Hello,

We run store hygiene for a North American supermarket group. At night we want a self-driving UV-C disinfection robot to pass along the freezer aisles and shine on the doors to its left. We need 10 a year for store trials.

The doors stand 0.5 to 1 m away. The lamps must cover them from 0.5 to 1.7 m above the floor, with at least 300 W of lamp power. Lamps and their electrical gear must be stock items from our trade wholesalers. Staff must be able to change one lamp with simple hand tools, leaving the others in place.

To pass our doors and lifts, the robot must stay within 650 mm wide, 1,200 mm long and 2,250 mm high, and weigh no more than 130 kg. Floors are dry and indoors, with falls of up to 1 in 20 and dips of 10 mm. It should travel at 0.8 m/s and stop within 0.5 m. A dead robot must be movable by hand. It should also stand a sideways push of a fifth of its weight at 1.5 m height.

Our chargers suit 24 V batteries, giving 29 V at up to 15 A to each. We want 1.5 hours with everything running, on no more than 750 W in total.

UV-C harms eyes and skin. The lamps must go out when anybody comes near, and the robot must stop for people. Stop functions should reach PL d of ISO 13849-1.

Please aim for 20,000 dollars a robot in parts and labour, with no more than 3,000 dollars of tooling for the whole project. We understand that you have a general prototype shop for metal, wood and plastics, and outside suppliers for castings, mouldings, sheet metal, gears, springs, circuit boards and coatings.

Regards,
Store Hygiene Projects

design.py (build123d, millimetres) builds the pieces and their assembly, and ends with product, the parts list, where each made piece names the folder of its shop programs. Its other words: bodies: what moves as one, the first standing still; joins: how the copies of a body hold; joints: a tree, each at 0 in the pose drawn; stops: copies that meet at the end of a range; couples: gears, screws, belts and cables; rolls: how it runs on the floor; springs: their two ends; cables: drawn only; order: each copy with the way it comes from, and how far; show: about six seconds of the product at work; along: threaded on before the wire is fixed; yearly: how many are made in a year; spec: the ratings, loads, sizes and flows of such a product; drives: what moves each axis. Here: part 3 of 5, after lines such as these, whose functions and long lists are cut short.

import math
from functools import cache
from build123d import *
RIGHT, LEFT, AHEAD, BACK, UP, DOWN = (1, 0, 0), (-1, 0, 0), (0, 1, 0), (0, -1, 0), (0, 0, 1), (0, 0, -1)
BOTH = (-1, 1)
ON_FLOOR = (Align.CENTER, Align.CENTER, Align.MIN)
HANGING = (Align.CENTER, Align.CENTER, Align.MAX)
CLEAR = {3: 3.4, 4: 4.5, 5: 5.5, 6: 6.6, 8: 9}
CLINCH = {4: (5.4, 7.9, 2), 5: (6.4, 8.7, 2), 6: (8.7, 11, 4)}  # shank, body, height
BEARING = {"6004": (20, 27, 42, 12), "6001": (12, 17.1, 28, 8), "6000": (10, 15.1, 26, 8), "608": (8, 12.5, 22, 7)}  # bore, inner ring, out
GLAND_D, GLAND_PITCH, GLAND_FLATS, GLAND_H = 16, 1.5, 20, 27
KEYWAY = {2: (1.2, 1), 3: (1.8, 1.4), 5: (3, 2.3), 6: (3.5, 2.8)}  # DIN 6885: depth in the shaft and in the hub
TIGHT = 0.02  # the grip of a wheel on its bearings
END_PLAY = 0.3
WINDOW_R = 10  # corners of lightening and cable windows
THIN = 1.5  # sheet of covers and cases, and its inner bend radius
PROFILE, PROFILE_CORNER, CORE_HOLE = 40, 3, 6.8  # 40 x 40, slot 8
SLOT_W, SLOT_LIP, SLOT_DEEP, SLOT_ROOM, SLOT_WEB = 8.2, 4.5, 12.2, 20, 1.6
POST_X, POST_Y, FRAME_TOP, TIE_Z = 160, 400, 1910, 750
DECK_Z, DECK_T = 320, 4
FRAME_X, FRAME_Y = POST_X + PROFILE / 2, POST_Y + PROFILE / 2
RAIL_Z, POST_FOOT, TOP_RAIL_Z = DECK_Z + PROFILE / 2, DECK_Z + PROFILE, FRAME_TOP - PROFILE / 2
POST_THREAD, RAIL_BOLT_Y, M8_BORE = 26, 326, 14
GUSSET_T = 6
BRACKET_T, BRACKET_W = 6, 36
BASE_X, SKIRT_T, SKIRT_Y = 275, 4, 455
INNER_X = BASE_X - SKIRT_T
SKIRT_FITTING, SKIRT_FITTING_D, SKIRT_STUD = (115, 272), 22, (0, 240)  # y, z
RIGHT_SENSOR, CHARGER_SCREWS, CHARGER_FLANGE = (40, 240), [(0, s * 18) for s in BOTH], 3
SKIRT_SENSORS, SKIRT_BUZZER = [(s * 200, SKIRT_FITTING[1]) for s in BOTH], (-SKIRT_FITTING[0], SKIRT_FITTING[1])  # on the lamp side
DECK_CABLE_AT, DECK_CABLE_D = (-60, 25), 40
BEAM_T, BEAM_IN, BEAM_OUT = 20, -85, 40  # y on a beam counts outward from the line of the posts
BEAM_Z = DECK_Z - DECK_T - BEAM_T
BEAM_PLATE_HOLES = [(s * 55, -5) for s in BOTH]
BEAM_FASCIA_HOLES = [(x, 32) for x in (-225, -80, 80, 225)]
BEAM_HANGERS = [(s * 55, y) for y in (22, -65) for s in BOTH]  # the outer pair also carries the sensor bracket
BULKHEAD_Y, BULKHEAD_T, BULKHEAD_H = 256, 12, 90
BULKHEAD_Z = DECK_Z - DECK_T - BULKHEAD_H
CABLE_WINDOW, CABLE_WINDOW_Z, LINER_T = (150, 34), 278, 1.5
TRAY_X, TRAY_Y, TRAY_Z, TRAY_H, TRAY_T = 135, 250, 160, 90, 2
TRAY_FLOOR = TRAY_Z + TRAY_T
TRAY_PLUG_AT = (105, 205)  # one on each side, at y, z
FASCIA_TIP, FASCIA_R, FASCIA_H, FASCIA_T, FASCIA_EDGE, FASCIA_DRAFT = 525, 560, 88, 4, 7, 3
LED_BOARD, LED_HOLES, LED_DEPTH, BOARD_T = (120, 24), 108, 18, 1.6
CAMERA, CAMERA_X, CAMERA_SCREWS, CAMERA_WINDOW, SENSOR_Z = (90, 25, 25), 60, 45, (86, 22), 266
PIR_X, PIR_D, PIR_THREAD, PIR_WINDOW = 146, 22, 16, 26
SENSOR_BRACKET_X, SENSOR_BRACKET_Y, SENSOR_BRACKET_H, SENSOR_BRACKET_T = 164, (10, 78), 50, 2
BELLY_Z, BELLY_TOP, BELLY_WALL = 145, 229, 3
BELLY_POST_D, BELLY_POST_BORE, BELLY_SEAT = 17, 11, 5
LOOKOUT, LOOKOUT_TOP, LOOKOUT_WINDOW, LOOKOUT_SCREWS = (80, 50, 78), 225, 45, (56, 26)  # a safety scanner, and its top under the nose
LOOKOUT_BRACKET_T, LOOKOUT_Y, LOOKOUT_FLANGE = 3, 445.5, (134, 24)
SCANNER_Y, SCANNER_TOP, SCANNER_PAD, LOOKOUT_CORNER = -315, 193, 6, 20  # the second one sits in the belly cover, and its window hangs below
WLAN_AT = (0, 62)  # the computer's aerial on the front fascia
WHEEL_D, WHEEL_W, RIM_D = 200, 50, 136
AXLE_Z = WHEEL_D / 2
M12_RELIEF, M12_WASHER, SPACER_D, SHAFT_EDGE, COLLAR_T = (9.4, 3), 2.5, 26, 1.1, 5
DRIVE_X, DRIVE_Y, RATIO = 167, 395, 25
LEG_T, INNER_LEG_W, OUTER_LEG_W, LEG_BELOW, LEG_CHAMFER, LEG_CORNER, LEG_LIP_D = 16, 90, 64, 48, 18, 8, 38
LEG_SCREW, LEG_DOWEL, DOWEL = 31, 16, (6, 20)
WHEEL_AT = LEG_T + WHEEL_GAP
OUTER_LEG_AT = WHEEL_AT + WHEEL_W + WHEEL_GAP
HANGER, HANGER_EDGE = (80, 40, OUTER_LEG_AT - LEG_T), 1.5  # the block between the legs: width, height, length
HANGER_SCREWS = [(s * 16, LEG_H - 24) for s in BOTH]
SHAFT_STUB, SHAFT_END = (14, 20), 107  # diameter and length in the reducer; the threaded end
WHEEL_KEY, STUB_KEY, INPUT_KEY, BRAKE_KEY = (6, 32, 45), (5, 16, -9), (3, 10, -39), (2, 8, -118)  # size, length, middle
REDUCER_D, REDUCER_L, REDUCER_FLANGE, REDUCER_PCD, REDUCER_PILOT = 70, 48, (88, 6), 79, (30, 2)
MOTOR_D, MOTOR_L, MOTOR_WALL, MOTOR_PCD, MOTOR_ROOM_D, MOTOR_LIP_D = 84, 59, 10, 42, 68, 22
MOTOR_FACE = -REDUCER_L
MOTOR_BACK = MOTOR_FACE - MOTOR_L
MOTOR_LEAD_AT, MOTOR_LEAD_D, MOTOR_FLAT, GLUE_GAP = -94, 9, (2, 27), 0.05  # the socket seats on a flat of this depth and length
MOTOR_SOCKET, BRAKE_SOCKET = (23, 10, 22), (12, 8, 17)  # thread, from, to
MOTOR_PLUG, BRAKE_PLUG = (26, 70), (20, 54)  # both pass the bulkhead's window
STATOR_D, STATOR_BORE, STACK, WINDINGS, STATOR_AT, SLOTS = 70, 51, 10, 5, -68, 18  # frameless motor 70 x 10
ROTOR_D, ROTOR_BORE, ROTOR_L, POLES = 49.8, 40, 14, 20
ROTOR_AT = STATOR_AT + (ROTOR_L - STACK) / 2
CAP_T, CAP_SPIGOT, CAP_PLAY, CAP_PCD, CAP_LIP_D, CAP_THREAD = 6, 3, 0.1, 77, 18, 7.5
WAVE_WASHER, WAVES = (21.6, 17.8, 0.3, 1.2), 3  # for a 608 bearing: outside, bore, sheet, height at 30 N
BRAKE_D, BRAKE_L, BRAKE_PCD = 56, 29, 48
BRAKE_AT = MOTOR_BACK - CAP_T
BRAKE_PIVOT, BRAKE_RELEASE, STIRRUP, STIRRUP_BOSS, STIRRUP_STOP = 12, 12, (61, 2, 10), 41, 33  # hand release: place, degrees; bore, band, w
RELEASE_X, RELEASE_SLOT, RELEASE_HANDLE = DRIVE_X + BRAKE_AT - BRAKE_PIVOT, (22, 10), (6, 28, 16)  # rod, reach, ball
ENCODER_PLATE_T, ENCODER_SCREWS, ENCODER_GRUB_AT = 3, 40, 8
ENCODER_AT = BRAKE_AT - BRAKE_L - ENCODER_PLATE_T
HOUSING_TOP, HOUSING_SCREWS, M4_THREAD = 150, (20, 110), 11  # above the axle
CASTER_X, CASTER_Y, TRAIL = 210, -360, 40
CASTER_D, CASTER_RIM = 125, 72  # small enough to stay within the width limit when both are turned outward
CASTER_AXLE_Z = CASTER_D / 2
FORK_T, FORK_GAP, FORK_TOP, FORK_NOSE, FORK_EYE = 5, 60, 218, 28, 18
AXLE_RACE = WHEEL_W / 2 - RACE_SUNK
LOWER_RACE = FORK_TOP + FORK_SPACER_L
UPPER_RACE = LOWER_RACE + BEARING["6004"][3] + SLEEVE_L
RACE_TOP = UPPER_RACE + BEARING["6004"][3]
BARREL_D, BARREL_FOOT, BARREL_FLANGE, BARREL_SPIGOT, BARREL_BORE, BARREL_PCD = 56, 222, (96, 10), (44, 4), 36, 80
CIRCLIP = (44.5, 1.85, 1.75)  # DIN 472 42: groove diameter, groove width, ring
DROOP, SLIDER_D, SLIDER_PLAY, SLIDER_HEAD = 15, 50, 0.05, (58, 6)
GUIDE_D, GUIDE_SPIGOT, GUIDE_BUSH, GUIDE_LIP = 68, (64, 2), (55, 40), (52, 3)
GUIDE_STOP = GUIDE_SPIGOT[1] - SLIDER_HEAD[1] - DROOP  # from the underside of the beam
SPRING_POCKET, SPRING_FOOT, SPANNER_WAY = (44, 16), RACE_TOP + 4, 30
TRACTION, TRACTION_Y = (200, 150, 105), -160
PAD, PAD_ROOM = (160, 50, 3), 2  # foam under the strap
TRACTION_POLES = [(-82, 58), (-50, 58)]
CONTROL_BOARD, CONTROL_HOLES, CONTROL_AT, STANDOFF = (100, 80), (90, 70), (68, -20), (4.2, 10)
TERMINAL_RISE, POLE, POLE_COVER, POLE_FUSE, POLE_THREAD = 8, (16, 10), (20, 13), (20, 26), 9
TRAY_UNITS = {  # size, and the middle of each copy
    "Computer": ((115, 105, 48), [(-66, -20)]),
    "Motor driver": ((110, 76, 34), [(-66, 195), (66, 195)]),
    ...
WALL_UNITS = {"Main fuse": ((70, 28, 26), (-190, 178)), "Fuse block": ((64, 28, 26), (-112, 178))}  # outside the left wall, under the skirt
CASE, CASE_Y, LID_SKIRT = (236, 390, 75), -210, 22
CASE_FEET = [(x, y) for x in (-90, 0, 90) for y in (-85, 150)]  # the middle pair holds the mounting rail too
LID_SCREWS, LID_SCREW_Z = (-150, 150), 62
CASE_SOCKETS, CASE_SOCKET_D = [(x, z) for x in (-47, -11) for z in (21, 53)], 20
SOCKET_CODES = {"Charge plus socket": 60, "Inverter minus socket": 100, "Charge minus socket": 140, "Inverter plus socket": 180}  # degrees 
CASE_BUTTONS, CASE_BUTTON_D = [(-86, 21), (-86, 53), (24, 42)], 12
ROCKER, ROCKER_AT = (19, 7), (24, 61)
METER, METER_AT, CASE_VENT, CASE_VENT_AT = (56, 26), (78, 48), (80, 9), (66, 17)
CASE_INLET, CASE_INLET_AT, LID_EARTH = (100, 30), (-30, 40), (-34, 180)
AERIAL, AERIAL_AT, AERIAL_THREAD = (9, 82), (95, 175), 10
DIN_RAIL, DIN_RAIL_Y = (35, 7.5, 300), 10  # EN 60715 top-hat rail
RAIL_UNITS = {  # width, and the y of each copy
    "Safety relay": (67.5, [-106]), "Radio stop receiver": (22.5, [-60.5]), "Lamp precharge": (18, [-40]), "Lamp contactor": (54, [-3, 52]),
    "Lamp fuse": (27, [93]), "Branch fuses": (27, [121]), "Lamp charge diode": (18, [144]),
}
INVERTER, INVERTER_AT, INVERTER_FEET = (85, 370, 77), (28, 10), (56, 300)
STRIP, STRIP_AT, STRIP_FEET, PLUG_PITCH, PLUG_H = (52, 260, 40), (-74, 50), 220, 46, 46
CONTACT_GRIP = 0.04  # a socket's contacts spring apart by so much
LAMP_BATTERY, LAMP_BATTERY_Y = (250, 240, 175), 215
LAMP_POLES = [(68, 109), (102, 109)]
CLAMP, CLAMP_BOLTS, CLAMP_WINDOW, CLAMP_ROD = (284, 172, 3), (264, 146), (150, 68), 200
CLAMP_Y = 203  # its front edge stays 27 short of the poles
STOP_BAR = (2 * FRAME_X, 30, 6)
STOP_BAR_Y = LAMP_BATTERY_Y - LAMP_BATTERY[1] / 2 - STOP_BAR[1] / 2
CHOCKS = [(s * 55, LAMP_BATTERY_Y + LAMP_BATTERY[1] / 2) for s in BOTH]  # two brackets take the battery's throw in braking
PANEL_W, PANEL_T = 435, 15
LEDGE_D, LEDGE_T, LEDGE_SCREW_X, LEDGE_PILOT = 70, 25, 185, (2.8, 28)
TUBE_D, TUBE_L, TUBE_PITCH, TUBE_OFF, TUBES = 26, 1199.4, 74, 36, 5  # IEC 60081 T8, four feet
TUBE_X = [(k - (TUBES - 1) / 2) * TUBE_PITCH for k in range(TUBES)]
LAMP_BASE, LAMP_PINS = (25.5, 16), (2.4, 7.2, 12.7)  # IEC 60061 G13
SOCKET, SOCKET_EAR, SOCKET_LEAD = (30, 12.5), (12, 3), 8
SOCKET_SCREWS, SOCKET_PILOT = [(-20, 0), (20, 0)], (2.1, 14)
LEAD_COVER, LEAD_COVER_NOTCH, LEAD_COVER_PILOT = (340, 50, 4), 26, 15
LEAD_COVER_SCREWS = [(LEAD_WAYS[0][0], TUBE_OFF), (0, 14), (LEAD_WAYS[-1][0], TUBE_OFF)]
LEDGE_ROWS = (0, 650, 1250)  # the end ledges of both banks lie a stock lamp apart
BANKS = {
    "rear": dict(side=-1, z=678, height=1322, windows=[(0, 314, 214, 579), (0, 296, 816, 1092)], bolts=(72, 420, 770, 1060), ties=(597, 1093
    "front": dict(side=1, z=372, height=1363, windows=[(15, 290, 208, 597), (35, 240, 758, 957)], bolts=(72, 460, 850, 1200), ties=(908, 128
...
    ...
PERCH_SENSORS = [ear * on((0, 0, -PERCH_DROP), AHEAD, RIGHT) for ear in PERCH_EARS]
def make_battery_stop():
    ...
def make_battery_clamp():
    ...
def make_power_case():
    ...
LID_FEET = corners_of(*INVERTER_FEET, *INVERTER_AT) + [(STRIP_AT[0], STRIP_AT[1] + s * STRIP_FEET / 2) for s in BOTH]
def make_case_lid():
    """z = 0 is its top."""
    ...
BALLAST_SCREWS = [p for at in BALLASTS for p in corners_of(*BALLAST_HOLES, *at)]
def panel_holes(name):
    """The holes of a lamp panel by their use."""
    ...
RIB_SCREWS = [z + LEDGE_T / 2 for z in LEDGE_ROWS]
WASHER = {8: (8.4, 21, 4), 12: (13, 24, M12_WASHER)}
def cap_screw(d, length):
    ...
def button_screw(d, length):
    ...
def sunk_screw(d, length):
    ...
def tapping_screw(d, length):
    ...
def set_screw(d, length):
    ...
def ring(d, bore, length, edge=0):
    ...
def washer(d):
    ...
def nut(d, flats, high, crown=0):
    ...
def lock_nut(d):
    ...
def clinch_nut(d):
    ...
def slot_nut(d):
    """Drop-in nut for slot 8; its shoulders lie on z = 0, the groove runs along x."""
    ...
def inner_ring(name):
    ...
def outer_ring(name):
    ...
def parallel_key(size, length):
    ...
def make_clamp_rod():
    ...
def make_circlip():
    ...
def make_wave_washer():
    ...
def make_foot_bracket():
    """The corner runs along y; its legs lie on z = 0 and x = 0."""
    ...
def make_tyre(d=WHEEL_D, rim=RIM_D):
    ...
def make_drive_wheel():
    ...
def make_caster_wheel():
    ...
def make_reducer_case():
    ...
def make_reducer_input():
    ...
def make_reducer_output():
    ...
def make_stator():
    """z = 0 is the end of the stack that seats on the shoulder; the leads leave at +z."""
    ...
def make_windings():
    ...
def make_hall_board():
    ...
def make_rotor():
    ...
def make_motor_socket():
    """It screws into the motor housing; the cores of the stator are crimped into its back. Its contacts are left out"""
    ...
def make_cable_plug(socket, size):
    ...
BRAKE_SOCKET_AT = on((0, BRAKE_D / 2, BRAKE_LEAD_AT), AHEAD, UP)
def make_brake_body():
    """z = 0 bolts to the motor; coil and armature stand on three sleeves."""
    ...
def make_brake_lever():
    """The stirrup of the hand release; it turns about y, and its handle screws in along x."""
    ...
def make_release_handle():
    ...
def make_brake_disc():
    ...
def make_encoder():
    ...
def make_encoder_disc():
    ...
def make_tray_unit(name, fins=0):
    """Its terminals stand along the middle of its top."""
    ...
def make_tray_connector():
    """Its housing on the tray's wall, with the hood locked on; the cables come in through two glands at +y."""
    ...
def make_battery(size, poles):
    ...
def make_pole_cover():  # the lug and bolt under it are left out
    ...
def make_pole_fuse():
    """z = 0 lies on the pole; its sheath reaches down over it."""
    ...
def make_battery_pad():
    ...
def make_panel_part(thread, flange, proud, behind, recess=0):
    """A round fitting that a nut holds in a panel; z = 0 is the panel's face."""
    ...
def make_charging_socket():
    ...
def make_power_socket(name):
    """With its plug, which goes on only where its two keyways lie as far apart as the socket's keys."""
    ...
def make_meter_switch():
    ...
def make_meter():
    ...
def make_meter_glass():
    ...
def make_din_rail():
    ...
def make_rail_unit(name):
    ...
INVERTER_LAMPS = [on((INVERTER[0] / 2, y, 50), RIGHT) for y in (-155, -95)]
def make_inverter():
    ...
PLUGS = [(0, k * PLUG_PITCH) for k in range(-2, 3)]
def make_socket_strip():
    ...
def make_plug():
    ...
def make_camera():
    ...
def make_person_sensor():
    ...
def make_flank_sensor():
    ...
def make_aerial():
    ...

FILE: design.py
def make_safety_scanner():
    """Its back lies on z = 0, and it hangs toward +y."""
    w, h, deep = LOOKOUT
    with BuildPart() as base:
        Box(w, h, deep, align=(Align.CENTER, Align.MIN, Align.MIN))
        fillet(base.edges().filter_by(Axis.Y).group_by(Axis.Z)[-1], LOOKOUT_CORNER)
        with Locations(*LOOKOUT_HOLES):
            Hole(2, 9)
    return base.part


def make_safety_scanner_window():
    w, h, deep = LOOKOUT
    with BuildPart() as window:
        with Locations(on((0, h, deep / 2), AHEAD)):
            Cone(deep / 2 - 2, deep / 2 - 9, LOOKOUT_WINDOW, align=ON_FLOOR)
        fillet(window.edges().group_by(Axis.Y)[-1], 5)
    return window.part

def make_grommet():
    with BuildPart() as grommet:
        revolve(half_section([(DECK_CABLE_D, 0, DECK_T), (DECK_CABLE_D + 3, -2.5, 0), (DECK_CABLE_D + 6, DECK_T, DECK_T + 2.5)], [(DECK_CABLE_D - 8, -2.5, DECK_T + 2.5)], 0.6), axis=Axis.Z)
    return grommet.part


def make_inlet_grommet():
    w, h = CASE_INLET
    with BuildPart() as grommet:
        for grow, z, t in ((0, 0, THIN), (2, -1.5, 1.5), (5, THIN, 1.5)):
            with BuildSketch(Plane.XY.offset(z)):
                SlotOverall(w + grow, h + grow)
                SlotOverall(w - 5, h - 5, mode=Mode.SUBTRACT)
            extrude(amount=t)
    return grommet.part


def make_window_liner():
    """A rubber channel round the edge of a bulkhead's cable window."""
    (w, h), t = CABLE_WINDOW, LINER_T
    with BuildPart() as liner:
        for grow, z, thick in ((0, 0, BULKHEAD_T), (t, -t, t), (t, BULKHEAD_T, t)):
            with BuildSketch(Plane.XY.offset(z)):
                RectangleRounded(w + 2 * grow, h + 2 * grow, WINDOW_R + grow)
                RectangleRounded(w - 2 * t, h - 2 * t, WINDOW_R - t, mode=Mode.SUBTRACT)
            extrude(amount=thick)
    return liner.part


def make_tube():
    d, l = LAMP_BASE
    with BuildPart() as glass:
        revolve(half_section([(TUBE_D, l, TUBE_L - l), (d - 1.5, 4, TUBE_L - 4)], [(TUBE_D - 2, l + 2, TUBE_L - l - 2)], 0), axis=Axis.Z)
    return glass.part


def make_tube_base():
    (d, l), (pin, long, apart) = LAMP_BASE, LAMP_PINS
    with BuildPart() as base:
        revolve(half_section([(d, 0, l)], [(d - 1.4, 4, l)], 0.2), axis=Axis.Z)
        with GridLocations(apart, 0, 2, 1):
            Cylinder(pin / 2, long, align=HANGING)
    return base.part


def make_lamp_socket():
    """z = 0 faces the lamp. Its pins come in along the slot from +y, and a quarter turn locks them between the contacts."""
    (d, h), (pin, long, apart) = SOCKET, LAMP_PINS
    with BuildPart() as socket:
        revolve(half_section([(d, -h, 0)], edge=0.8), axis=Axis.Z)
        with BuildSketch(Plane.XY.offset(-h)):
            SlotCenterToCenter(2 * SOCKET_SCREWS[1][0], SOCKET_EAR[0])
            drilled(SOCKET_SCREWS, CLEAR[3])
        extrude(amount=SOCKET_EAR[1])
        with BuildSketch():
            Circle((apart + pin - CONTACT_GRIP) / 2)
            Circle((apart - pin) / 2, mode=Mode.SUBTRACT)
            with Locations((0, -apart / 2)):
                Rectangle(pin + 0.4, d, align=(Align.CENTER, Align.MIN))
        extrude(amount=-long - 1, mode=Mode.SUBTRACT)
    return socket.part


def make_lamp_guard():
    """Welded mesh, cut flush at its outermost wires; its cross wires lie on y = 0. The welds are left out"""
    r, count = MESH_WIRE / 2, round(GUARD_H / MESH[1])
    with BuildPart() as across:
        with BuildSketch(Plane.YZ), Locations((r, GUARD_H / 2)), GridLocations(0, MESH[1], 1, count):
            Circle(r)
        extrude(amount=(MESH_UPRIGHTS - 1) * MESH[0] / 2 + r, both=True)
    with BuildPart() as upright:
        with BuildSketch(Plane.XY.offset(GUARD_H / 2)), Locations((0, 3 * r)), GridLocations(MESH[0], 0, MESH_UPRIGHTS, 1):
            Circle(r)
        extrude(amount=(count - 1) * MESH[1] / 2 + r, both=True)
    return Part([*across.solids(), *upright.solids()])


def stop_box_half(low, high, room):
    with BuildPart() as half:
        with BuildSketch(Plane.XY.offset(low)):
            RectangleRounded(STOP_BOX, STOP_BOX, 5)
        extrude(amount=high - low)
        with BuildSketch(Plane.XY.offset(room)):
            RectangleRounded(STOP_BOX - 2 * STOP_WALL, STOP_BOX - 2 * STOP_WALL, 3)
        extrude(amount=high - low - STOP_WALL, mode=Mode.SUBTRACT)
    return half.part


def make_stop_base():
    with BuildPart() as base:
        add(stop_box_half(0, STOP_BASE_H, STOP_WALL))
        with GridLocations(*STOP_FIX, 2, 2):
            Hole(CLEAR[4] / 2, STOP_WALL)
        with Locations(on((0, -STOP_BOX / 2, STOP_BASE_H / 2), AHEAD)):
            Hole(8.2, STOP_WALL)
    return base.part


def make_stop_lid():
    with BuildPart() as lid:
        add(stop_box_half(STOP_BASE_H, STOP_H, STOP_BASE_H))
        fillet(lid.edges().group_by(Axis.Z)[-1], 2)
        with Locations((0, 0, STOP_H)):
            Hole(11, STOP_WALL)
            with GridLocations(STOP_BOX - 13, STOP_BOX - 13, 2, 2):
                Hole(3, 1.5)
    return lid.part


def make_stop_collar():
    top = STOP_H + STOP_COLLAR[1]
    with BuildPart() as collar:
        revolve(half_section([(STOP_COLLAR[0], STOP_H, top), (22, 20, STOP_H), (29, 20, STOP_H - STOP_WALL)], [(18.3, top - STOP_TRAVEL - 2, top)]), axis=Axis.Z)
    return collar.part


def make_stop_head():
    top, (d, h) = STOP_H + STOP_RISE, STOP_HEAD
    with BuildPart() as head:
        revolve(half_section([(d, top - h, top), (18, STOP_H + STOP_COLLAR[1] - 2, top)], edge=0), axis=Axis.Z)
        fillet(head.edges().group_by(Axis.Z)[-1], h / 2)
    return head.part


def make_gland(bore):
    with BuildPart() as gland:
        with BuildSketch():
            RegularPolygon(GLAND_FLATS / 2, 6, major_radius=False)
        extrude(amount=5)
        revolve(half_section([(GLAND_D, -8, 5), (GLAND_FLATS - 0.4, 5, GLAND_H - 5), (GLAND_D - 2, GLAND_H - 5, GLAND_H)], edge=1), axis=Axis.Z)
        Hole(bore / 2)
    return gland.part


# ---------------------------------------------------------------- where every copy stands; left before right, rear before front

FLIP = Rot(0, 180, 0)
ENDS = [on((0, s * POST_Y, 0), UP, (s, 0, 0)) for s in BOTH]
REAR, FRONT = ENDS
DRIVES = [on((s * DRIVE_X, DRIVE_Y, AXLE_Z), (s, 0, 0), (0, s, 0)) for s in BOTH]
CASTERS = [Pos(s * CASTER_X, CASTER_Y, 0) for s in BOTH]
AXLES = [c * on((0, -TRAIL, CASTER_AXLE_Z), RIGHT) for c in CASTERS]
BEAM_TOP = BEAM_Z + BEAM_T
BULKHEADS = [on((0, y, BULKHEAD_Z), BACK, RIGHT) for y in (-BULKHEAD_Y, BULKHEAD_Y + BULKHEAD_T)]
SEATS = [REAR * Pos(0, 0, DECK_Z) * led_seat(s) for s in (1, -1)]
SENSOR_FACE = POST_Y + SENSOR_BRACKET_Y[1]
CASE_AT = Pos(0, CASE_Y, DECK_Z)
LID_AT = CASE_AT * Pos(0, 0, CASE[2])
CASE_FACE = on((0, CASE_Y - CASE[1] / 2, DECK_Z), BACK, RIGHT)
GREY_AT = on((GREY_X, 0, GREY_Z), LEFT, BACK)
STOP_AT = on((POST_X - STOP_FIX[0] / 2, -FRAME_Y, STOP_Z), BACK, RIGHT)
PANELS = {name: on((-FRAME_X, b["side"] * PANEL_W / 2, b["z"]), LEFT, BACK) for name, b in BANKS.items()}
FACES = {name: on((-FRAME_X - PANEL_T, b["side"] * PANEL_W / 2, b["z"]), UP, AHEAD) for name, b in BANKS.items()}
SPLICE_AT = on((-FRAME_X, 0, SPLICE_Z), RIGHT, AHEAD)
TUBE_FEET = [f * Pos(x, TUBE_OFF, LEDGE_T + SOCKET[1]) for f in FACES.values() for x in TUBE_X]
TUBE_HEADS = [p * Pos(0, 0, TUBE_L) * FLIP for p in TUBE_FEET]
TOP_SOCKETS = [f * Pos(x, TUBE_OFF, LEDGE_ROWS[-1] - SOCKET[1]) * FLIP for f in FACES.values() for x in TUBE_X]


def along(frames, *zs):
    return [f * Pos(0, 0, z) for f in frames for z in zs]


def against(frames, *zs):
    return [p * FLIP for p in along(frames, *zs)]


def spots(frames, points, z=0, flip=False):
    return [f * Pos(x, y, z) * (FLIP if flip else Pos()) for f in frames for x, y in points]


def keys(key, shaft_d):
    return [d * on((0, shaft_d / 2 - KEYWAY[key[0]][0], key[2]), AHEAD, UP) for d in DRIVES]


def in_slot(screws, grip):
    """The slot nuts under screws whose x axis runs along the slot."""
    return along(screws, -grip - SLOT_LIP)


# A corner plate: the middle of the joint, the way out of the frame, the way along the rail
CORNERS = [(Vector(s * POST_X, e * POST_Y, z), Vector(0, e, 0), Vector(-s, 0, 0)) for e in BOTH for z in (TIE_Z, TOP_RAIL_Z) for s in BOTH]
CORNERS += [(Vector(s * POST_X, e * POST_Y, TOP_RAIL_Z), Vector(s, 0, 0), Vector(0, -e, 0)) for s in BOTH for e in BOTH]
HEAD_OUT = PROFILE / 2 + GUSSET_T
POST_SCREWS = [on(at + out * HEAD_OUT + Vector(0, 0, -k * PROFILE), out, DOWN) for at, out, _ in CORNERS for k in range(3)]
RAIL_SCREWS = [on(at + out * HEAD_OUT + way * k * PROFILE, out, way) for at, out, way in CORNERS for k in (1, 2)]
FEET = [on((s * FRAME_X, e * POST_Y, DECK_Z), UP, (s, 0, 0)) for s in BOTH for e in BOTH]
KNEES = [on((s * POST_X, POST_Y - PROFILE / 2, POST_FOOT), UP, BACK) for s in BOTH]
UPRIGHT_LEG, LYING_LEG = (BRACKET_T, 0, PROFILE / 2), (PROFILE / 2, 0, BRACKET_T)
BOTTOM_SCREWS = [f * on(UPRIGHT_LEG, RIGHT, (0, 1, 0)) for f in FEET] + [k * on(LYING_LEG, UP, RIGHT) for k in KNEES]
BOTTOM_SCREWS += [on((s * POST_X, STOP_BAR_Y, POST_FOOT + STOP_BAR[2]), UP, AHEAD) for s in BOTH]
KNEE_SCREWS = [k * on(UPRIGHT_LEG, RIGHT, UP) for k in KNEES]
PANEL_BOLTS = [PANELS[n] * Pos(x, y, PANEL_T + WASHER[8][2]) * Rot(0, 0, turn) for use, turn in (("rail", 0), ("post", 90)) for n in BANKS for x, y in panel_holes(n)[use]]
GREY_BOLTS = [p * Rot(0, 0, 90) for p in spots([GREY_AT], GREY_SCREWS, flip=True)]
STOP_SCREWS = [STOP_AT * Pos(STOP_FIX[0] / 2, s * STOP_FIX[1] / 2, STOP_WALL) * Rot(0, 0, 90) for s in BOTH]
SKIRT_FACES = [on((s * BASE_X, 0, 0), (s, 0, 0), (0, s, 0)) for s in BOTH]
SKIRT_FITTINGS, SKIRT_STUDS = ([f * Pos(s * y, z, 0) for s, f in zip(BOTH, SKIRT_FACES)] for y, z in (SKIRT_FITTING, SKIRT_STUD))
BUZZER_AT, BELLY_AT = SKIRT_FACES[0] * Pos(-SKIRT_BUZZER[0], SKIRT_BUZZER[1]), Pos(0, SCANNER_Y, BELLY_Z)
PERCH_AT = on((-POST_X, PERCH_Y, FRAME_TOP), UP, AHEAD)
PERCH_BOLTS, HIGH_FLANKS = spots([PERCH_AT], PERCH_SCREWS, PERCH_T), [PERCH_AT * at for at in PERCH_SENSORS]
FLANKS = [*[SKIRT_FACES[0] * Pos(-y, z) for y, z in SKIRT_SENSORS], SKIRT_FACES[1] * Pos(*RIGHT_SENSOR), BELLY_AT * BELLY_SENSOR]  # lamp side twice, right, rear
LOOKOUTS = [BELLY_AT * BELLY_SCANNER, on((0, LOOKOUT_Y, LOOKOUT_TOP), AHEAD, RIGHT)]
WLAN = FRONT * Pos(*WLAN_AT, DECK_Z)
PIRS = [on((s * PIR_X, SENSOR_FACE, SENSOR_Z), AHEAD) for s in BOTH]
HERE = [Pos()]
RACE_W = BEARING["6004"][3]
WHEEL_RACES = along(DRIVES, LEG_T - RACE_W, OUTER_LEG_AT)
FRONT_RACES, BACK_RACES = along(DRIVES, MOTOR_FACE - MOTOR_WALL), along(DRIVES, MOTOR_BACK + CAP_SPIGOT - BEARING["608"][3])
SWIVEL_RACES, AXLE_RACES = along(CASTERS, LOWER_RACE, UPPER_RACE), along(AXLES, -AXLE_RACE, AXLE_RACE - BEARING["6001"][3])
FORK_SIDES = [a * turn * Pos(0, 0, FORK_GAP / 2 + FORK_T) for a in AXLES for turn in (FLIP, Pos())]
STATORS, BRAKES, ENCODERS = against(DRIVES, STATOR_AT), against(DRIVES, BRAKE_AT), against(DRIVES, ENCODER_AT)
LEVERS = [on((s * RELEASE_X, DRIVE_Y, AXLE_Z), (-s, 0, 0), AHEAD) for s in BOTH]
MOTOR_SOCKETS = [d * on((0, MOTOR_D / 2 - MOTOR_FLAT[0], MOTOR_LEAD_AT), AHEAD) for d in DRIVES]
BRAKE_PLUGS = [brake * BRAKE_SOCKET_AT for brake in BRAKES]
LID_SIDES = [CASE_AT * on((s * CASE[0] / 2, y, LID_SCREW_Z), (s, 0, 0)) for s in BOTH for y in LID_SCREWS]
INVERTER_PLACE, STRIP_PLACE = LID_AT * Pos(*INVERTER_AT), LID_AT * Pos(*STRIP_AT)
LEDGES = [p for f in FACES.values() for p in (f, *against([f], LEDGE_ROWS[-1] + LEDGE_T))]
REFLECTORS = along(FACES.values(), *REFLECTOR_ROWS)
REFLECTOR_STUDS = [r * on((0, REFLECTOR_T, REFLECTOR_STUD), AHEAD) for r in REFLECTORS]
RIBS = spots(FACES.values(), [(x, LEDGE_D - RIB / 2) for x in RIB_X])
GUARD_FIXINGS = [f * on((s * RIB_X[-1], LEDGE_D - RIB, z), AHEAD) for f in FACES.values() for s in BOTH for z in RIB_SCREWS]
GUARD_STUDS = [FACES[n] * on((-b["side"] * RIB_X[-1], LEDGE_D + MESH_WIRE, RIB_STUD), AHEAD) for n, b in BANKS.items()]
EARTH_SEATS = against(SKIRT_STUDS, -SKIRT_T) + spots([GREY_AT], [GREY_EARTH], THIN) + spots([LID_AT], [LID_EARTH])
EARTH_SEATS += against(REFLECTOR_STUDS, -REFLECTOR_T) + against(GUARD_STUDS, -MESH_WIRE - RIB_WALL - RIB_SLEEVE[2])
FRAME_STUDS = [on(at, UP, AHEAD) for at in FRAME_EARTHS]
WIRE_NUTS = [on(Vector(x + n * dx, y + n * dy, z + n % 2 * 18) + Vector(dy, -dx).normalized() * s * SPLICE_PAIR / 2, (-0.3 + 0.15 * n, 0.2 * BOTH[n % 2], 1))
             for (x, y, z), (dx, dy) in SPLICES for n in range(TUBES) for s in BOTH]
CLAMP_Z = DECK_Z + LAMP_BATTERY[2]
POLES_AT = spots([Pos(0, TRACTION_Y)], TRACTION_POLES, TRAY_FLOOR + TRACTION[2]) + spots([Pos(0, LAMP_BATTERY_Y)], LAMP_POLES, CLAMP_Z)  # plus before minus
CHOCK_PLACES = [on((x, y, DECK_Z), UP, AHEAD) for x, y in CHOCKS]
GLAND_AT = STOP_AT * on((0, -STOP_BOX / 2, STOP_BASE_H / 2), BACK)

places = {
    # chassis
    "Lamp side skirt": [on((-BASE_X, 0, DECK_Z), RIGHT, AHEAD)],
    "Skirt": [on((INNER_X, 0, DECK_Z), RIGHT, AHEAD)],
    "Caster beam": along([REAR], BEAM_Z),
    "Drive beam": along([FRONT], BEAM_Z),
    "Bulkhead": BULKHEADS,
    "Window liner": spots(BULKHEADS, [(0, CABLE_WINDOW_Z - BULKHEAD_Z)]),
    "Skirt screw": spots(SKIRT_FACES, SKIRT_SCREWS),
    "Beam seat": spots(SKIRT_FACES, [(s * BEAM_SEAT_Y, BEAM_SEAT_Z) for s in BOTH], -SKIRT_T, True),
    "Beam seat screw": spots(SKIRT_FACES, BEAM_SEAT_SCREWS),
    "Key switch": SKIRT_FITTINGS[:1],
    "Charging socket": SKIRT_FITTINGS[1:],
    "Charging socket screw": spots(SKIRT_FITTINGS[1:], CHARGER_SCREWS, CHARGER_FLANGE),
    "Warning buzzer": [BUZZER_AT],
    "Flank sensor": FLANKS + HIGH_FLANKS,
    "Fitting nut": against([SKIRT_FITTINGS[0], BUZZER_AT, *FLANKS[:3]], -SKIRT_T) + against(FLANKS[3:], -BELLY_WALL) + against(HIGH_FLANKS, -PERCH_T),
    "Earth screw": SKIRT_STUDS + spots([GREY_AT], [GREY_EARTH], flip=True) + spots([LID_AT], [LID_EARTH], -THIN, True) + REFLECTOR_STUDS,
    "Earth washer": EARTH_SEATS,
    "Earth nut": along(EARTH_SEATS, TOOTHED[5][2]),
    "Frame earth screw": along(FRAME_STUDS, TOOTHED[8][2]),
    "Frame earth washer": FRAME_STUDS,
    "Earth slot nut": in_slot(FRAME_STUDS, 0),
    "Deck": along(HERE, BEAM_TOP),
    "Deck end plate": along(ENDS, BEAM_TOP),
    "Deck screw": spots(HERE, DECK_SCREWS, DECK_Z) + spots(ENDS, BEAM_PLATE_HOLES, DECK_Z),
    "Deck nut": spots(HERE, CASE_NUTS, BEAM_TOP, True),
    "Clamp nut": spots(HERE, CLAMP_NUTS, BEAM_TOP, True),
    "Grommet": spots(HERE, [DECK_CABLE_AT], BEAM_TOP),
    "Rear fascia": along([REAR], DECK_Z),
    "Front fascia": along([FRONT], DECK_Z),
    "WLAN aerial": [WLAN],
    "Fascia screw": spots(ENDS, BEAM_FASCIA_HOLES, DECK_Z),
    "Left tail lens": along([REAR], DECK_Z),
    "Right tail lens": along([REAR], DECK_Z),
    "Tail light board": SEATS,
    "Light board screw": spots(SEATS, [(s * LED_HOLES / 2, 0) for s in BOTH], flip=True),
    "Sensor bracket": along([FRONT], BEAM_Z),
    "Scanner bracket": along([FRONT], BEAM_Z - SENSOR_BRACKET_T),
    "Sensor bracket screw": spots([FRONT], BEAM_HANGERS[:2], BEAM_Z - SENSOR_BRACKET_T - LOOKOUT_BRACKET_T, True),
    "Safety scanner": LOOKOUTS,
    "Safety scanner window": LOOKOUTS,
    "Safety scanner screw": spots(LOOKOUTS[1:], LOOKOUT_HOLES, -LOOKOUT_BRACKET_T, True),
    "Stereo camera": [on((s * CAMERA_X, SENSOR_FACE, SENSOR_Z), AHEAD, RIGHT) for s in BOTH],
    "Camera screw": [on((x, SENSOR_FACE - SENSOR_BRACKET_T, SENSOR_Z), BACK) for x in CAMERA_HOLES],
    "Person sensor": PIRS,
    "Sensor nut": against(PIRS, -SENSOR_BRACKET_T),
    "Belly cover": [BELLY_AT],
    "Belly screw": spots(HERE, BELLY_POSTS, BEAM_Z - BELLY_SEAT, True),
    "Rear scanner screw": spots(LOOKOUTS[:1], LOOKOUT_HOLES, -SCANNER_PAD, True),
    # tray
    "Battery tray": along(HERE, TRAY_Z),
    "Tray screw": spots(HERE, TRAY_HANGERS, BULKHEAD_Z - TRAY_T, True),
    "Strap nut": spots(HERE, STRAP_SCREWS, TRAY_Z, True),
    "Standoff": spots(HERE, CONTROL_POSTS, TRAY_Z),
    "Traction battery": [Pos(0, TRACTION_Y, TRAY_FLOOR)],
    "Battery strap": [Pos(0, TRACTION_Y, TRAY_FLOOR)],
    "Battery pad": [Pos(0, TRACTION_Y, TRAY_FLOOR + TRACTION[2] + PAD_ROOM)] + spots([Pos(0, CLAMP_Y)], [(0, s * (CLAMP[1] + CLAMP_WINDOW[1]) / 4) for s in BOTH], CLAMP_Z + PAD_ROOM),
    "Strap screw": spots(HERE, STRAP_SCREWS, TRAY_FLOOR + TRAY_T),
    **{name: spots(HERE, middles, TRAY_FLOOR) for name, (_, middles) in TRAY_UNITS.items()},
    **{name: [on_tray(-1, at)] for name, (_, at) in WALL_UNITS.items()},
    "Tray connector": [on_tray(s, TRAY_PLUG_AT) for s in BOTH],
    "Unit screw": against(wall_screws(), -TRAY_T) + spots(HERE, UNIT_SCREWS, TRAY_Z, True),
    "Control board": spots(HERE, [CONTROL_AT], TRAY_Z + STANDOFF[1]),
    "Board screw": spots(HERE, CONTROL_POSTS, TRAY_Z + STANDOFF[1] + BOARD_T),
    # drives
    "Inner fork leg": DRIVES,
    "Outer fork leg": against(DRIVES, OUTER_LEG_AT + LEG_T),
    "Leg hanger": along(DRIVES, LEG_T),
    "Hanger screw": spots(DRIVES, HANGER_SCREWS, flip=True),
    "Leg dowel": spots([FRONT], HANGER_DOWELS, BEAM_Z - DOWEL[1] / 2),
    "Leg screw": spots([FRONT], HANGER_BOLTS, BEAM_Z - HANGER[1], True),
    "Wheel bearing inner": WHEEL_RACES,
    "Wheel bearing outer": WHEEL_RACES,
    "Wheel shaft": DRIVES,
    "Wheel key": keys(WHEEL_KEY, BEARING["6004"][0]),
    "Output key": keys(STUB_KEY, SHAFT_STUB[0]),
    "Drive wheel": along(DRIVES, WHEEL_AT + WHEEL_W / 2),
    "Drive tyre": along(DRIVES, WHEEL_AT + WHEEL_W / 2),
    "Wheel spacer": along(DRIVES, WHEEL_AT + WHEEL_W),
    "Wheel collar": along(DRIVES, OUTER_LEG_AT + RACE_W),
    "Wheel nut": along(DRIVES, OUTER_LEG_AT + RACE_W + COLLAR_T),
    "Reducer case": DRIVES,
    "Reducer input": DRIVES,
    "Reducer output": DRIVES,
    "Reducer seal": along(DRIVES, -4),
    "Reducer screw": spots(DRIVES, circle_of(REDUCER_PCD, 4, 45), -REDUCER_FLANGE[1], True),
    "Motor housing": along(DRIVES, MOTOR_FACE),
    "Motor screw": spots(DRIVES, circle_of(MOTOR_PCD, 4, 45), MOTOR_FACE - MOTOR_WALL, True),
    "Motor socket": MOTOR_SOCKETS,
    "Motor plug": MOTOR_SOCKETS,
    "Motor stator": STATORS,
    "Motor windings": STATORS,
    "Motor Hall board": STATORS,
    "Motor rotor": along(DRIVES, ROTOR_AT - ROTOR_L),
    "Rotor shaft": DRIVES,
    "Front bearing inner": FRONT_RACES,
    "Front bearing outer": FRONT_RACES,
    "Back bearing inner": BACK_RACES,
    "Back bearing outer": BACK_RACES,
    "Input key": keys(INPUT_KEY, BEARING["6000"][0]),
    "Brake key": keys(BRAKE_KEY, BEARING["608"][0]),
    "Wave washer": along(BACK_RACES, -WAVE_WASHER[3]),  # it presses on the cap's lip
    "Motor cap": along(DRIVES, BRAKE_AT),
    "Motor cap screw": spots(DRIVES, circle_of(CAP_PCD, 4, 45), BRAKE_AT, True),
    "Brake body": BRAKES,
    "Brake disc": BRAKES,
    "Brake connector": BRAKE_PLUGS,
    "Brake lever": LEVERS,
    "Release handle": [lever * on((STIRRUP_BOSS, 0, 0), RIGHT) for lever in LEVERS],
    "Encoder plate": against(DRIVES, BRAKE_AT - BRAKE_L),
    "Brake screw": spots(ENCODERS, circle_of(BRAKE_PCD, 3, 90)),
    "Encoder": ENCODERS,
    "Encoder disc": ENCODERS,
    "Encoder set screw": [e * on((BEARING["608"][0] / 2 + 3, 0, ENCODER_GRUB_AT), RIGHT) for e in ENCODERS],
    "Encoder screw": spots(ENCODERS, ENCODER_HOLES, 2.5),
    "Drive housing half": [on((0, DRIVE_Y, AXLE_Z), UP, (s, 0, 0)) for s in BOTH],
    "Housing screw": [on((s * (DRIVE_X + LEG_T / 2), DRIVE_Y + e * (INNER_LEG_W / 2 + THIN), AXLE_Z + z), (0, e, 0)) for e in BOTH for s in BOTH for z in HOUSING_SCREWS],
    # casters
    "Barrel guide": along(CASTERS[:1], BEAM_Z),
    "Guide bush": along(CASTERS[:1], BEAM_Z + GUIDE_STOP - GUIDE_BUSH[1]),
    "Sliding barrel": along(CASTERS[:1], BEAM_Z),
    "Caster spring": along(CASTERS[:1], SPRING_FOOT),
    "Caster barrel": along(CASTERS[1:], BEAM_Z),
    "Barrel screw": spots([REAR], BARREL_SCREWS, BEAM_Z - BARREL_FLANGE[1], True),
    "Swivel bearing inner": SWIVEL_RACES,
    "Swivel bearing outer": SWIVEL_RACES,
    "Circlip": along(CASTERS, LOWER_RACE - END_PLAY - CIRCLIP[1]),
    "Kingpin sleeve": along(CASTERS, LOWER_RACE + RACE_W),
    "Barrel sleeve": along(CASTERS, LOWER_RACE + RACE_W),
    "Fork crown": along(CASTERS, FORK_TOP - FORK_T),
    "Fork cheek": [c * on((x, 0, FORK_TOP), RIGHT, AHEAD) for c in CASTERS for x in (-FORK_GAP / 2 - FORK_T, FORK_GAP / 2)],
    "Kingpin": along(CASTERS, FORK_TOP - FORK_T),
    "Fork spacer": along(CASTERS, FORK_TOP),
    "Kingpin collar": along(CASTERS, RACE_TOP),
    "Kingpin nut": along(CASTERS, RACE_TOP + COLLAR_T),
    "Caster wheel": AXLES,
    "Caster tyre": AXLES,
    "Axle bearing inner": AXLE_RACES,
    "Axle bearing outer": AXLE_RACES,
    "Axle sleeve": along(AXLES, BEARING["6001"][3] - AXLE_RACE),
    "Axle spacer": along(AXLES, -FORK_GAP / 2, AXLE_RACE),

    "Axle washer": FORK_SIDES,
    "Caster axle": AXLES,
    "Axle nut": along(FORK_SIDES, M12_WASHER),
    # equipment on the deck
    "Power case": [CASE_AT],
    "Lid nut": against(LID_SIDES, -2 * THIN),
    "Inlet grommet": [CASE_AT * on((CASE_INLET_AT[0], CASE[1] / 2 - THIN, CASE_INLET_AT[1]), AHEAD, RIGHT)],
    "Mounting rail": [CASE_AT * Pos(0, DIN_RAIL_Y, THIN)],
    "Case screw": [CASE_AT * Pos(x, y, THIN + (x == 0)) for x, y in CASE_FEET],
    **{name: spots([CASE_AT], [(0, y) for y in ys], THIN) for name, (_, ys) in RAIL_UNITS.items()},
    **{name: spots([CASE_FACE], [at]) for name, at in zip(SOCKET_CODES, CASE_SOCKETS)},
    "Socket nut": spots([CASE_FACE], CASE_SOCKETS, -THIN, True),
    "Signal socket": spots([CASE_FACE], CASE_BUTTONS[:1]),
    "Inverter signal socket": spots([CASE_FACE], CASE_BUTTONS[1:2]),
    "Reset button": spots([CASE_FACE], CASE_BUTTONS[2:]),
    "Button nut": spots([CASE_FACE], CASE_BUTTONS, -THIN, True),
    "Voltmeter": spots([CASE_FACE], [METER_AT]),
    "Voltmeter display": spots([CASE_FACE], [METER_AT]),
    "Meter switch": spots([CASE_FACE], [ROCKER_AT]),
    "Case lid": [LID_AT],
    "Lid screw": LID_SIDES,
    "Aerial": spots([LID_AT], [AERIAL_AT]),
    "Aerial nut": spots([LID_AT], [AERIAL_AT], -THIN, True) + against([WLAN], -FASCIA_T),
    "Inverter": [INVERTER_PLACE],
    "Inverter red lamp": [INVERTER_PLACE * INVERTER_LAMPS[0]],
    "Inverter blue lamp": [INVERTER_PLACE * INVERTER_LAMPS[1]],
    "Socket strip": [STRIP_PLACE],
    "Mains plug": spots([STRIP_PLACE], PLUGS, STRIP[2]),
    "Equipment screw": spots([LID_AT], LID_FEET, -THIN, True),
    "Lamp battery": [Pos(0, LAMP_BATTERY_Y, DECK_Z)],
    "Pole fuse": along(POLES_AT[::2], POLE[1]),
    "Pole cover": POLES_AT[1::2],
    "Battery clamp": [Pos(0, CLAMP_Y, CLAMP_Z + PAD_ROOM)],
    "Clamp rod": spots(HERE, CLAMP_NUTS, BEAM_TOP - CLINCH[6][2] - 1.5 + CLAMP_ROD),
    "Jam nut": spots(HERE, CLAMP_NUTS, DECK_Z),
    "Rod nut": spots(HERE, CLAMP_NUTS, CLAMP_Z + PAD_ROOM + CLAMP[2]),
    "Battery stop": [Pos(0, STOP_BAR_Y, POST_FOOT)],
    "Battery chock": CHOCK_PLACES,
    "Chock bolt": [c * Pos(*LYING_LEG) for c in CHOCK_PLACES],
    "Lead tie": [on((LEAD_TIE_X, STOP_BAR_Y, POST_FOOT), RIGHT, AHEAD)],
    # tower
    "Bottom rail": [on((s * POST_X, 0, RAIL_Z), AHEAD, LEFT) for s in BOTH],
    "Post": spots(HERE, corners_of(2 * POST_X, 2 * POST_Y), POST_FOOT),
    "Post bolt": spots(HERE, corners_of(2 * POST_X, 2 * POST_Y), DECK_Z + SLOT_DEEP, True),
    "Rail bolt": spots(HERE, corners_of(2 * POST_X, 2 * RAIL_BOLT_Y), POST_FOOT - SLOT_DEEP),
    "Top rail": [on((s * POST_X, 0, TOP_RAIL_Z), AHEAD, LEFT) for s in BOTH],
    "Cross rail": [on((0, y, z), RIGHT, AHEAD) for y, z in ((-POST_Y, TOP_RAIL_Z), (POST_Y, TIE_Z), (POST_Y, TOP_RAIL_Z))],
    "Tie bar": [on((0, -POST_Y, TIE_Z), BACK, RIGHT)],
    "Corner plate": [on(at + out * PROFILE / 2, out, way if out.cross(way).Z < 0 else DOWN) for at, out, way in CORNERS],
    "Post screw": POST_SCREWS + KNEE_SCREWS,
    "Post nut": in_slot(POST_SCREWS + KNEE_SCREWS, GUSSET_T),
    "Tie screw": RAIL_SCREWS[:4],
    "Rail screw": RAIL_SCREWS[4:],
    "Rail nut": in_slot(RAIL_SCREWS[4:], GUSSET_T),
    "Foot bracket": FEET + KNEES,
    "Foot bolt": [f * Pos(*LYING_LEG) for f in FEET],
    "Bottom screw": BOTTOM_SCREWS,
    "Bottom nut": in_slot(BOTTOM_SCREWS, BRACKET_T),
    "Top sensor bracket": [PERCH_AT],
    "Top sensor screw": PERCH_BOLTS,
    "Top sensor nut": in_slot(PERCH_BOLTS, PERCH_T),
    "Ballast panel": [GREY_AT],
    "Ballast": spots([GREY_AT], BALLASTS, THIN),
    "Ballast screw": spots([GREY_AT], BALLAST_SCREWS, flip=True),
    "Ballast nut": spots([GREY_AT], BALLAST_SCREWS, THIN + BALLAST_FOOT),
    "Panel spacer": spots([GREY_AT], GREY_SCREWS, THIN),
    "Ballast panel screw": GREY_BOLTS,
    "Ballast panel nut": in_slot(GREY_BOLTS, THIN + GREY_SPACER),
    **{f"Stop {part}": [STOP_AT] for part in ("box base", "box lid", "button collar", "button head")},
    "Stop box screw": STOP_SCREWS,
    "Stop box nut": in_slot(STOP_SCREWS, STOP_WALL),
    "Cable gland": [GLAND_AT],
    "Gland nut": against([GLAND_AT], -STOP_WALL),
    # lamp banks
    "Rear lamp panel": [PANELS["rear"]],
    "Front lamp panel": [PANELS["front"]],
    "Panel bolt": PANEL_BOLTS,
    "Panel washer": along(PANEL_BOLTS, -WASHER[8][2]),
    "Panel nut": in_slot(PANEL_BOLTS, PANEL_T + WASHER[8][2]),
    "Ledge": LEDGES,
    "Lead cover": against(LEDGES, 0),
    "Lead cover screw": spots(LEDGES, LEAD_COVER_SCREWS, -LEAD_COVER[2], True),
    "Middle ledge": along(FACES.values(), LEDGE_ROWS[1]),
    "Ledge screw": [p for n in BANKS for p in spots([PANELS[n]], panel_holes(n)["ledge"], flip=True)],
    "Reflector": REFLECTORS,
    "Reflector screw": [p for n in BANKS for p in spots([PANELS[n]], panel_holes(n)["reflector"], PANEL_T + REFLECTOR_T)],
    "Splice strip": [SPLICE_AT],
    "Cable clip": spots([SPLICE_AT], CLIP_HOLES, SPLICE[2]),
    "Splice screw": spots([SPLICE_AT], SPLICE_HOLES, SPLICE[2]) + spots([SPLICE_AT], CLIP_HOLES, SPLICE[2] + 2 * CLIP[2]),
    "Lower lamp socket": TUBE_FEET,
    "Upper lamp socket": TOP_SOCKETS,
    "Socket screw": spots(TUBE_FEET + TOP_SOCKETS, SOCKET_SCREWS, SOCKET_EAR[1] - SOCKET[1]),
    "UV-C tube": TUBE_FEET,
    "Tube base": TUBE_FEET + TUBE_HEADS,
    "Wire nut": WIRE_NUTS,
    "Lamp guard": spots(FACES.values(), [(0, LEDGE_D)]),
    "Guard rib": RIBS,
    "Guard rivet": [rib * on((0, RIB / 2 + MESH_WIRE, z), AHEAD) for rib in RIBS for z in RIB_RIVETS],
    "Guard washer": GUARD_STUDS,
    "Guard sleeve": against(GUARD_STUDS, -MESH_WIRE - RIB_WALL),
    "Guard earth screw": along(GUARD_STUDS, PENNY[2]),
    "Ledge insert": GUARD_FIXINGS,
    "Guard screw": along(GUARD_FIXINGS, RIB_WALL),
    "Cable tie": [Pos(-POST_X, -POST_Y, LOW_TIE_Z)],
    "Long cable tie": [on((-POST_X, b["side"] * POST_Y, b["z"] + z), (0, 0, -b["side"]), RIGHT) for b in BANKS.values() for z in b["ties"]],
}


def placed(name, piece):
    return [place * piece for place in places[name]]


if __name__ == "__main__":
    assembly = Compound(children=[
        *placed("Lamp side skirt", make_lamp_side_skirt()),  # Lamp side skirt
        *placed("Skirt", make_skirt()),  # Skirt
        *placed("Caster beam", make_caster_beam()),  # Caster beam
        *placed("Drive beam", make_drive_beam()),  # Drive beam
        *placed("Bulkhead", make_bulkhead()),  # Bulkhead
        *placed("Window liner", make_window_liner()),  # Window liner
        *placed("Skirt screw", button_screw(5, 16)),  # Skirt screw
        *placed("Beam seat", make_beam_seat()),  # Beam seat
        *placed("Beam seat screw", button_screw(5, 12)),  # Beam seat screw
        *placed("Key switch", make_panel_part(SKIRT_FITTING_D, 30, 9, 44, 2)),  # Key switch
        *placed("Charging socket", make_charging_socket()),  # Charging socket
        *placed("Charging socket screw", button_screw(3, 8)),  # Charging socket screw
        *placed("Warning buzzer", make_panel_part(SKIRT_FITTING_D, 30, 9, 36, 1)),  # Warning buzzer
        *placed("Flank sensor", make_flank_sensor()),  # Flank sensor
        *placed("Fitting nut", nut(SKIRT_FITTING_D, 27, 4)),  # Fitting nut
        *placed("Earth screw", button_screw(5, 12)),  # Earth screw
        *placed("Earth washer", ring(*TOOTHED[5])),  # Earth washer
        *placed("Earth nut", lock_nut(5)),  # Earth nut
        *placed("Frame earth screw", button_screw(8, 12)),  # Frame earth screw
        *placed("Frame earth washer", ring(*TOOTHED[8])),  # Frame earth washer
        *placed("Earth slot nut", slot_nut(8)),  # Earth slot nut
        *placed("Deck", make_deck()),  # Deck
        *placed("Deck end plate", make_deck_end()),  # Deck end plate
        *placed("Deck screw", sunk_screw(5, 16)),  # Deck screw
        *placed("Deck nut", clinch_nut(5)),  # Deck nut
        *placed("Clamp nut", clinch_nut(6)),  # Clamp nut
        *placed("Grommet", make_grommet()),  # Grommet
        *placed("Rear fascia", make_rear_fascia()),  # Rear fascia
        *placed("Front fascia", make_front_fascia()),  # Front fascia
        *placed("WLAN aerial", make_aerial()),  # WLAN aerial
        *placed("Fascia screw", sunk_screw(4, 12)),  # Fascia screw
        *placed("Left tail lens", make_left_lens()),  # Left tail lens
        *placed("Right tail lens", make_right_lens()),  # Right tail lens
        *placed("Tail light board", make_light_board()),  # Tail light board
        *placed("Light board screw", tapping_screw(2.9, 9.5)),  # Light board screw
        *placed("Sensor bracket", make_sensor_bracket()),  # Sensor bracket
        *placed("Scanner bracket", make_scanner_bracket()),  # Scanner bracket
        *placed("Sensor bracket screw", button_screw(5, 16)),  # Sensor bracket screw
        *placed("Safety scanner", make_safety_scanner()),  # Safety scanner
        *placed("Safety scanner window", make_safety_scanner_window()),  # Safety scanner window
        *placed("Safety scanner screw", sunk_screw(4, 10)),  # Safety scanner screw
        *placed("Stereo camera", make_camera()),  # Stereo camera
        *placed("Camera screw", button_screw(3, 6)),  # Camera screw
        *placed("Person sensor", make_person_sensor()),  # Person sensor
        *placed("Sensor nut", nut(PIR_THREAD, 20, 4)),  # Sensor nut
        *placed("Belly cover", make_belly_cover()),  # Belly cover
        *placed("Belly screw", cap_screw(5, 20)),  # Belly screw
        *placed("Rear scanner screw", button_screw(4, 12)),  # Rear scanner screw
        *placed("Battery tray", make_tray()),  # Battery tray
        *placed("Tray screw", button_screw(5, 12)),  # Tray screw
        *placed("Strap nut", clinch_nut(5)),  # Strap nut
        *placed("Standoff", ring(STANDOFF[0], 3, STANDOFF[1])),  # Standoff
        *placed("Traction battery", make_battery(TRACTION, TRACTION_POLES)),  # Traction battery
        *placed("Battery strap", make_battery_strap()),  # Battery strap
        *placed("Battery pad", make_battery_pad()),  # Battery pad
        *placed("Strap screw", button_screw(5, 8)),  # Strap screw
        *placed("Computer", make_tray_unit("Computer", 9)),  # Computer
        *placed("Motor driver", make_tray_unit("Motor driver", 8)),  # Motor driver
        *placed("Drive contactor", make_tray_unit("Drive contactor")),  # Drive contactor
        *placed("Drive precharge", make_tray_unit("Drive precharge")),  # Drive precharge
        *placed("Charge diode", make_tray_unit("Charge diode", 4)),  # Charge diode
        *placed("Main fuse", make_tray_unit("Main fuse")),  # Main fuse
        *placed("Fuse block", make_tray_unit("Fuse block")),  # Fuse block
        *placed("Converter", make_tray_unit("Converter", 6)),  # Converter
        *placed("Tray connector", make_tray_connector()),  # Tray connector
        *placed("Unit screw", button_screw(4, 8)),  # Unit screw
        *placed("Control board", make_control_board()),  # Control board
        *placed("Board screw", button_screw(3, 6)),  # Board screw
        *placed("Inner fork leg", make_inner_leg()),  # Inner fork leg
        *placed("Outer fork leg", make_outer_leg()),  # Outer fork leg
        *placed("Leg hanger", make_leg_hanger()),  # Leg hanger
        *placed("Hanger screw", cap_screw(8, 90)),  # Hanger screw
        *placed("Leg dowel", ring(DOWEL[0], 0, DOWEL[1], 0.6)),  # Leg dowel
        *placed("Leg screw", cap_screw(8, 55)),  # Leg screw
        *placed("Wheel bearing inner", inner_ring("6004")),  # Wheel bearing inner
        *placed("Wheel bearing outer", outer_ring("6004")),  # Wheel bearing outer
        *placed("Wheel shaft", make_wheel_shaft()),  # Wheel shaft
        *placed("Wheel key", parallel_key(*WHEEL_KEY[:2])),  # Wheel key
        *placed("Output key", parallel_key(*STUB_KEY[:2])),  # Output key
        *placed("Drive wheel", make_drive_wheel()),  # Drive wheel
        *placed("Drive tyre", make_tyre()),  # Drive tyre
        *placed("Wheel spacer", make_wheel_spacer()),  # Wheel spacer
        *placed("Wheel collar", make_clamp_collar()),  # Wheel collar
        *placed("Wheel nut", lock_nut(12)),  # Wheel nut
        *placed("Reducer case", make_reducer_case()),  # Reducer case
        *placed("Reducer input", make_reducer_input()),  # Reducer input
        *placed("Reducer output", make_reducer_output()),  # Reducer output
        *placed("Reducer seal", ring(34, 24, 5, 0.5)),  # Reducer seal
        *placed("Reducer screw", cap_screw(5, 20)),  # Reducer screw
        *placed("Motor housing", make_motor_housing()),  # Motor housing
        *placed("Motor screw", cap_screw(4, 16)),  # Motor screw
        *placed("Motor socket", make_motor_socket()),  # Motor socket
        *placed("Motor plug", make_cable_plug(MOTOR_SOCKET, MOTOR_PLUG)),  # Motor plug
        *placed("Motor stator", make_stator()),  # Motor stator
        *placed("Motor windings", make_windings()),  # Motor windings
        *placed("Motor Hall board", make_hall_board()),  # Motor Hall board
        *placed("Motor rotor", make_rotor()),  # Motor rotor
        *placed("Rotor shaft", make_rotor_shaft()),  # Rotor shaft
        *placed("Front bearing inner", inner_ring("6000")),  # Front bearing inner
        *placed("Front bearing outer", outer_ring("6000")),  # Front bearing outer
        *placed("Back bearing inner", inner_ring("608")),  # Back bearing inner
        *placed("Back bearing outer", outer_ring("608")),  # Back bearing outer
        *placed("Input key", parallel_key(*INPUT_KEY[:2])),  # Input key
        *placed("Brake key", parallel_key(*BRAKE_KEY[:2])),  # Brake key
        *placed("Wave washer", make_wave_washer()),  # Wave washer
        *placed("Motor cap", make_motor_cap()),  # Motor cap
        *placed("Motor cap screw", cap_screw(3, 12)),  # Motor cap screw
        *placed("Brake body", make_brake_body()),  # Brake body
        *placed("Brake disc", make_brake_disc()),  # Brake disc
        *placed("Brake connector", make_cable_plug(BRAKE_SOCKET, BRAKE_PLUG)),  # Brake connector
        *placed("Brake lever", make_brake_lever()),  # Brake lever
        *placed("Release handle", make_release_handle()),  # Release handle
        *placed("Encoder plate", make_encoder_plate()),  # Encoder plate
        *placed("Brake screw", cap_screw(3, 40)),  # Brake screw
        *placed("Encoder", make_encoder()),  # Encoder
        *placed("Encoder disc", make_encoder_disc()),  # Encoder disc
        *placed("Encoder set screw", set_screw(3, 3)),  # Encoder set screw
        *placed("Encoder screw", cap_screw(3, 5)),  # Encoder screw
        *placed("Drive housing half", make_drive_housing()),  # Drive housing half
        *placed("Housing screw", button_screw(4, 10)),  # Housing screw
        *placed("Barrel guide", make_barrel_guide()),  # Barrel guide
        *placed("Guide bush", ring(GUIDE_BUSH[0] + TIGHT, SLIDER_D, GUIDE_BUSH[1], 0.6)),  # Guide bush
        *placed("Sliding barrel", make_sliding_barrel()),  # Sliding barrel
        *placed("Caster spring", make_caster_spring()),  # Caster spring
        *placed("Caster barrel", make_caster_barrel()),  # Caster barrel
        *placed("Barrel screw", cap_screw(6, 20)),  # Barrel screw
        *placed("Swivel bearing inner", inner_ring("6004")),  # Swivel bearing inner
        *placed("Swivel bearing outer", outer_ring("6004")),  # Swivel bearing outer
        *placed("Circlip", make_circlip()),  # Circlip
        *placed("Kingpin sleeve", make_kingpin_sleeve()),  # Kingpin sleeve
        *placed("Barrel sleeve", make_barrel_sleeve()),  # Barrel sleeve
        *placed("Fork crown", make_fork_crown()),  # Fork crown
        *placed("Fork cheek", make_fork_cheek()),  # Fork cheek
        *placed("Kingpin", make_kingpin()),  # Kingpin
        *placed("Fork spacer", make_fork_spacer()),  # Fork spacer
        *placed("Kingpin collar", make_clamp_collar()),  # Kingpin collar
        *placed("Kingpin nut", lock_nut(12)),  # Kingpin nut
        *placed("Caster wheel", make_caster_wheel()),  # Caster wheel
        *placed("Caster tyre", make_tyre(CASTER_D, CASTER_RIM)),  # Caster tyre
        *placed("Axle bearing inner", inner_ring("6001")),  # Axle bearing inner
        *placed("Axle bearing outer", outer_ring("6001")),  # Axle bearing outer
        *placed("Axle sleeve", make_axle_sleeve()),  # Axle sleeve
        *placed("Axle spacer", make_axle_spacer()),  # Axle spacer
        *placed("Axle washer", washer(12)),  # Axle washer
        *placed("Caster axle", make_caster_axle()),  # Caster axle
        *placed("Axle nut", lock_nut(12)),  # Axle nut
        *placed("Power case", make_power_case()),  # Power case
        *placed("Lid nut", clinch_nut(4)),  # Lid nut
        *placed("Inlet grommet", make_inlet_grommet()),  # Inlet grommet
        *placed("Mounting rail", make_din_rail()),  # Mounting rail
        *placed("Case screw", button_screw(5, 10)),  # Case screw
        *placed("Branch fuses", make_rail_unit("Branch fuses")),  # Branch fuses
        *placed("Safety relay", make_rail_unit("Safety relay")),  # Safety relay
        *placed("Radio stop receiver", make_rail_unit("Radio stop receiver")),  # Radio stop receiver
        *placed("Lamp contactor", make_rail_unit("Lamp contactor")),  # Lamp contactor
        *placed("Lamp fuse", make_rail_unit("Lamp fuse")),  # Lamp fuse
        *placed("Lamp precharge", make_rail_unit("Lamp precharge")),  # Lamp precharge
        *placed("Lamp charge diode", make_rail_unit("Lamp charge diode")),  # Lamp charge diode
        *placed("Charge plus socket", make_power_socket("Charge plus socket")),  # Charge plus socket
        *placed("Inverter minus socket", make_power_socket("Inverter minus socket")),  # Inverter minus socket
        *placed("Charge minus socket", make_power_socket("Charge minus socket")),  # Charge minus socket
        *placed("Inverter plus socket", make_power_socket("Inverter plus socket")),  # Inverter plus socket
        *placed("Socket nut", nut(CASE_SOCKET_D, 24, 4)),  # Socket nut
        *placed("Signal socket", make_panel_part(CASE_BUTTON_D, 18, 16, 14)),  # Signal socket
        *placed("Inverter signal socket", make_panel_part(CASE_BUTTON_D, 18, 16, 14)),  # Inverter signal socket
        *placed("Reset button", make_panel_part(CASE_BUTTON_D, 16, 6, 20, 1)),  # Reset button
        *placed("Button nut", nut(CASE_BUTTON_D, 15, 3)),  # Button nut
        *placed("Voltmeter", make_meter()),  # Voltmeter
        *placed("Voltmeter display", make_meter_glass()),  # Voltmeter display
        *placed("Meter switch", make_meter_switch()),  # Meter switch
        *placed("Case lid", make_case_lid()),  # Case lid
        *placed("Lid screw", button_screw(4, 8)),  # Lid screw
        *placed("Aerial", make_aerial()),  # Aerial
        *placed("Aerial nut", nut(AERIAL_THREAD, 13, 3)),  # Aerial nut
        *placed("Inverter", make_inverter()),  # Inverter
        *placed("Inverter red lamp", ring(16, 0, 2, 0.8)),  # Inverter red lamp
        *placed("Inverter blue lamp", ring(22, 0, 2, 0.8)),  # Inverter blue lamp
        *placed("Socket strip", make_socket_strip()),  # Socket strip
        *placed("Mains plug", make_plug()),  # Mains plug
        *placed("Equipment screw", button_screw(4, 8)),  # Equipment screw
        *placed("Lamp battery", make_battery(LAMP_BATTERY, LAMP_POLES)),  # Lamp battery
        *placed("Pole fuse", make_pole_fuse()),  # Pole fuse
        *placed("Pole cover", make_pole_cover()),  # Pole cover
        *placed("Battery clamp", make_battery_clamp()),  # Battery clamp
        *placed("Clamp rod", make_clamp_rod()),  # Clamp rod
        *placed("Jam nut", nut(6, 10, 5.2)),  # Jam nut
        *placed("Rod nut", lock_nut(6)),  # Rod nut
        *placed("Battery stop", make_battery_stop()),  # Battery stop
        *placed("Battery chock", make_foot_bracket()),  # Battery chock
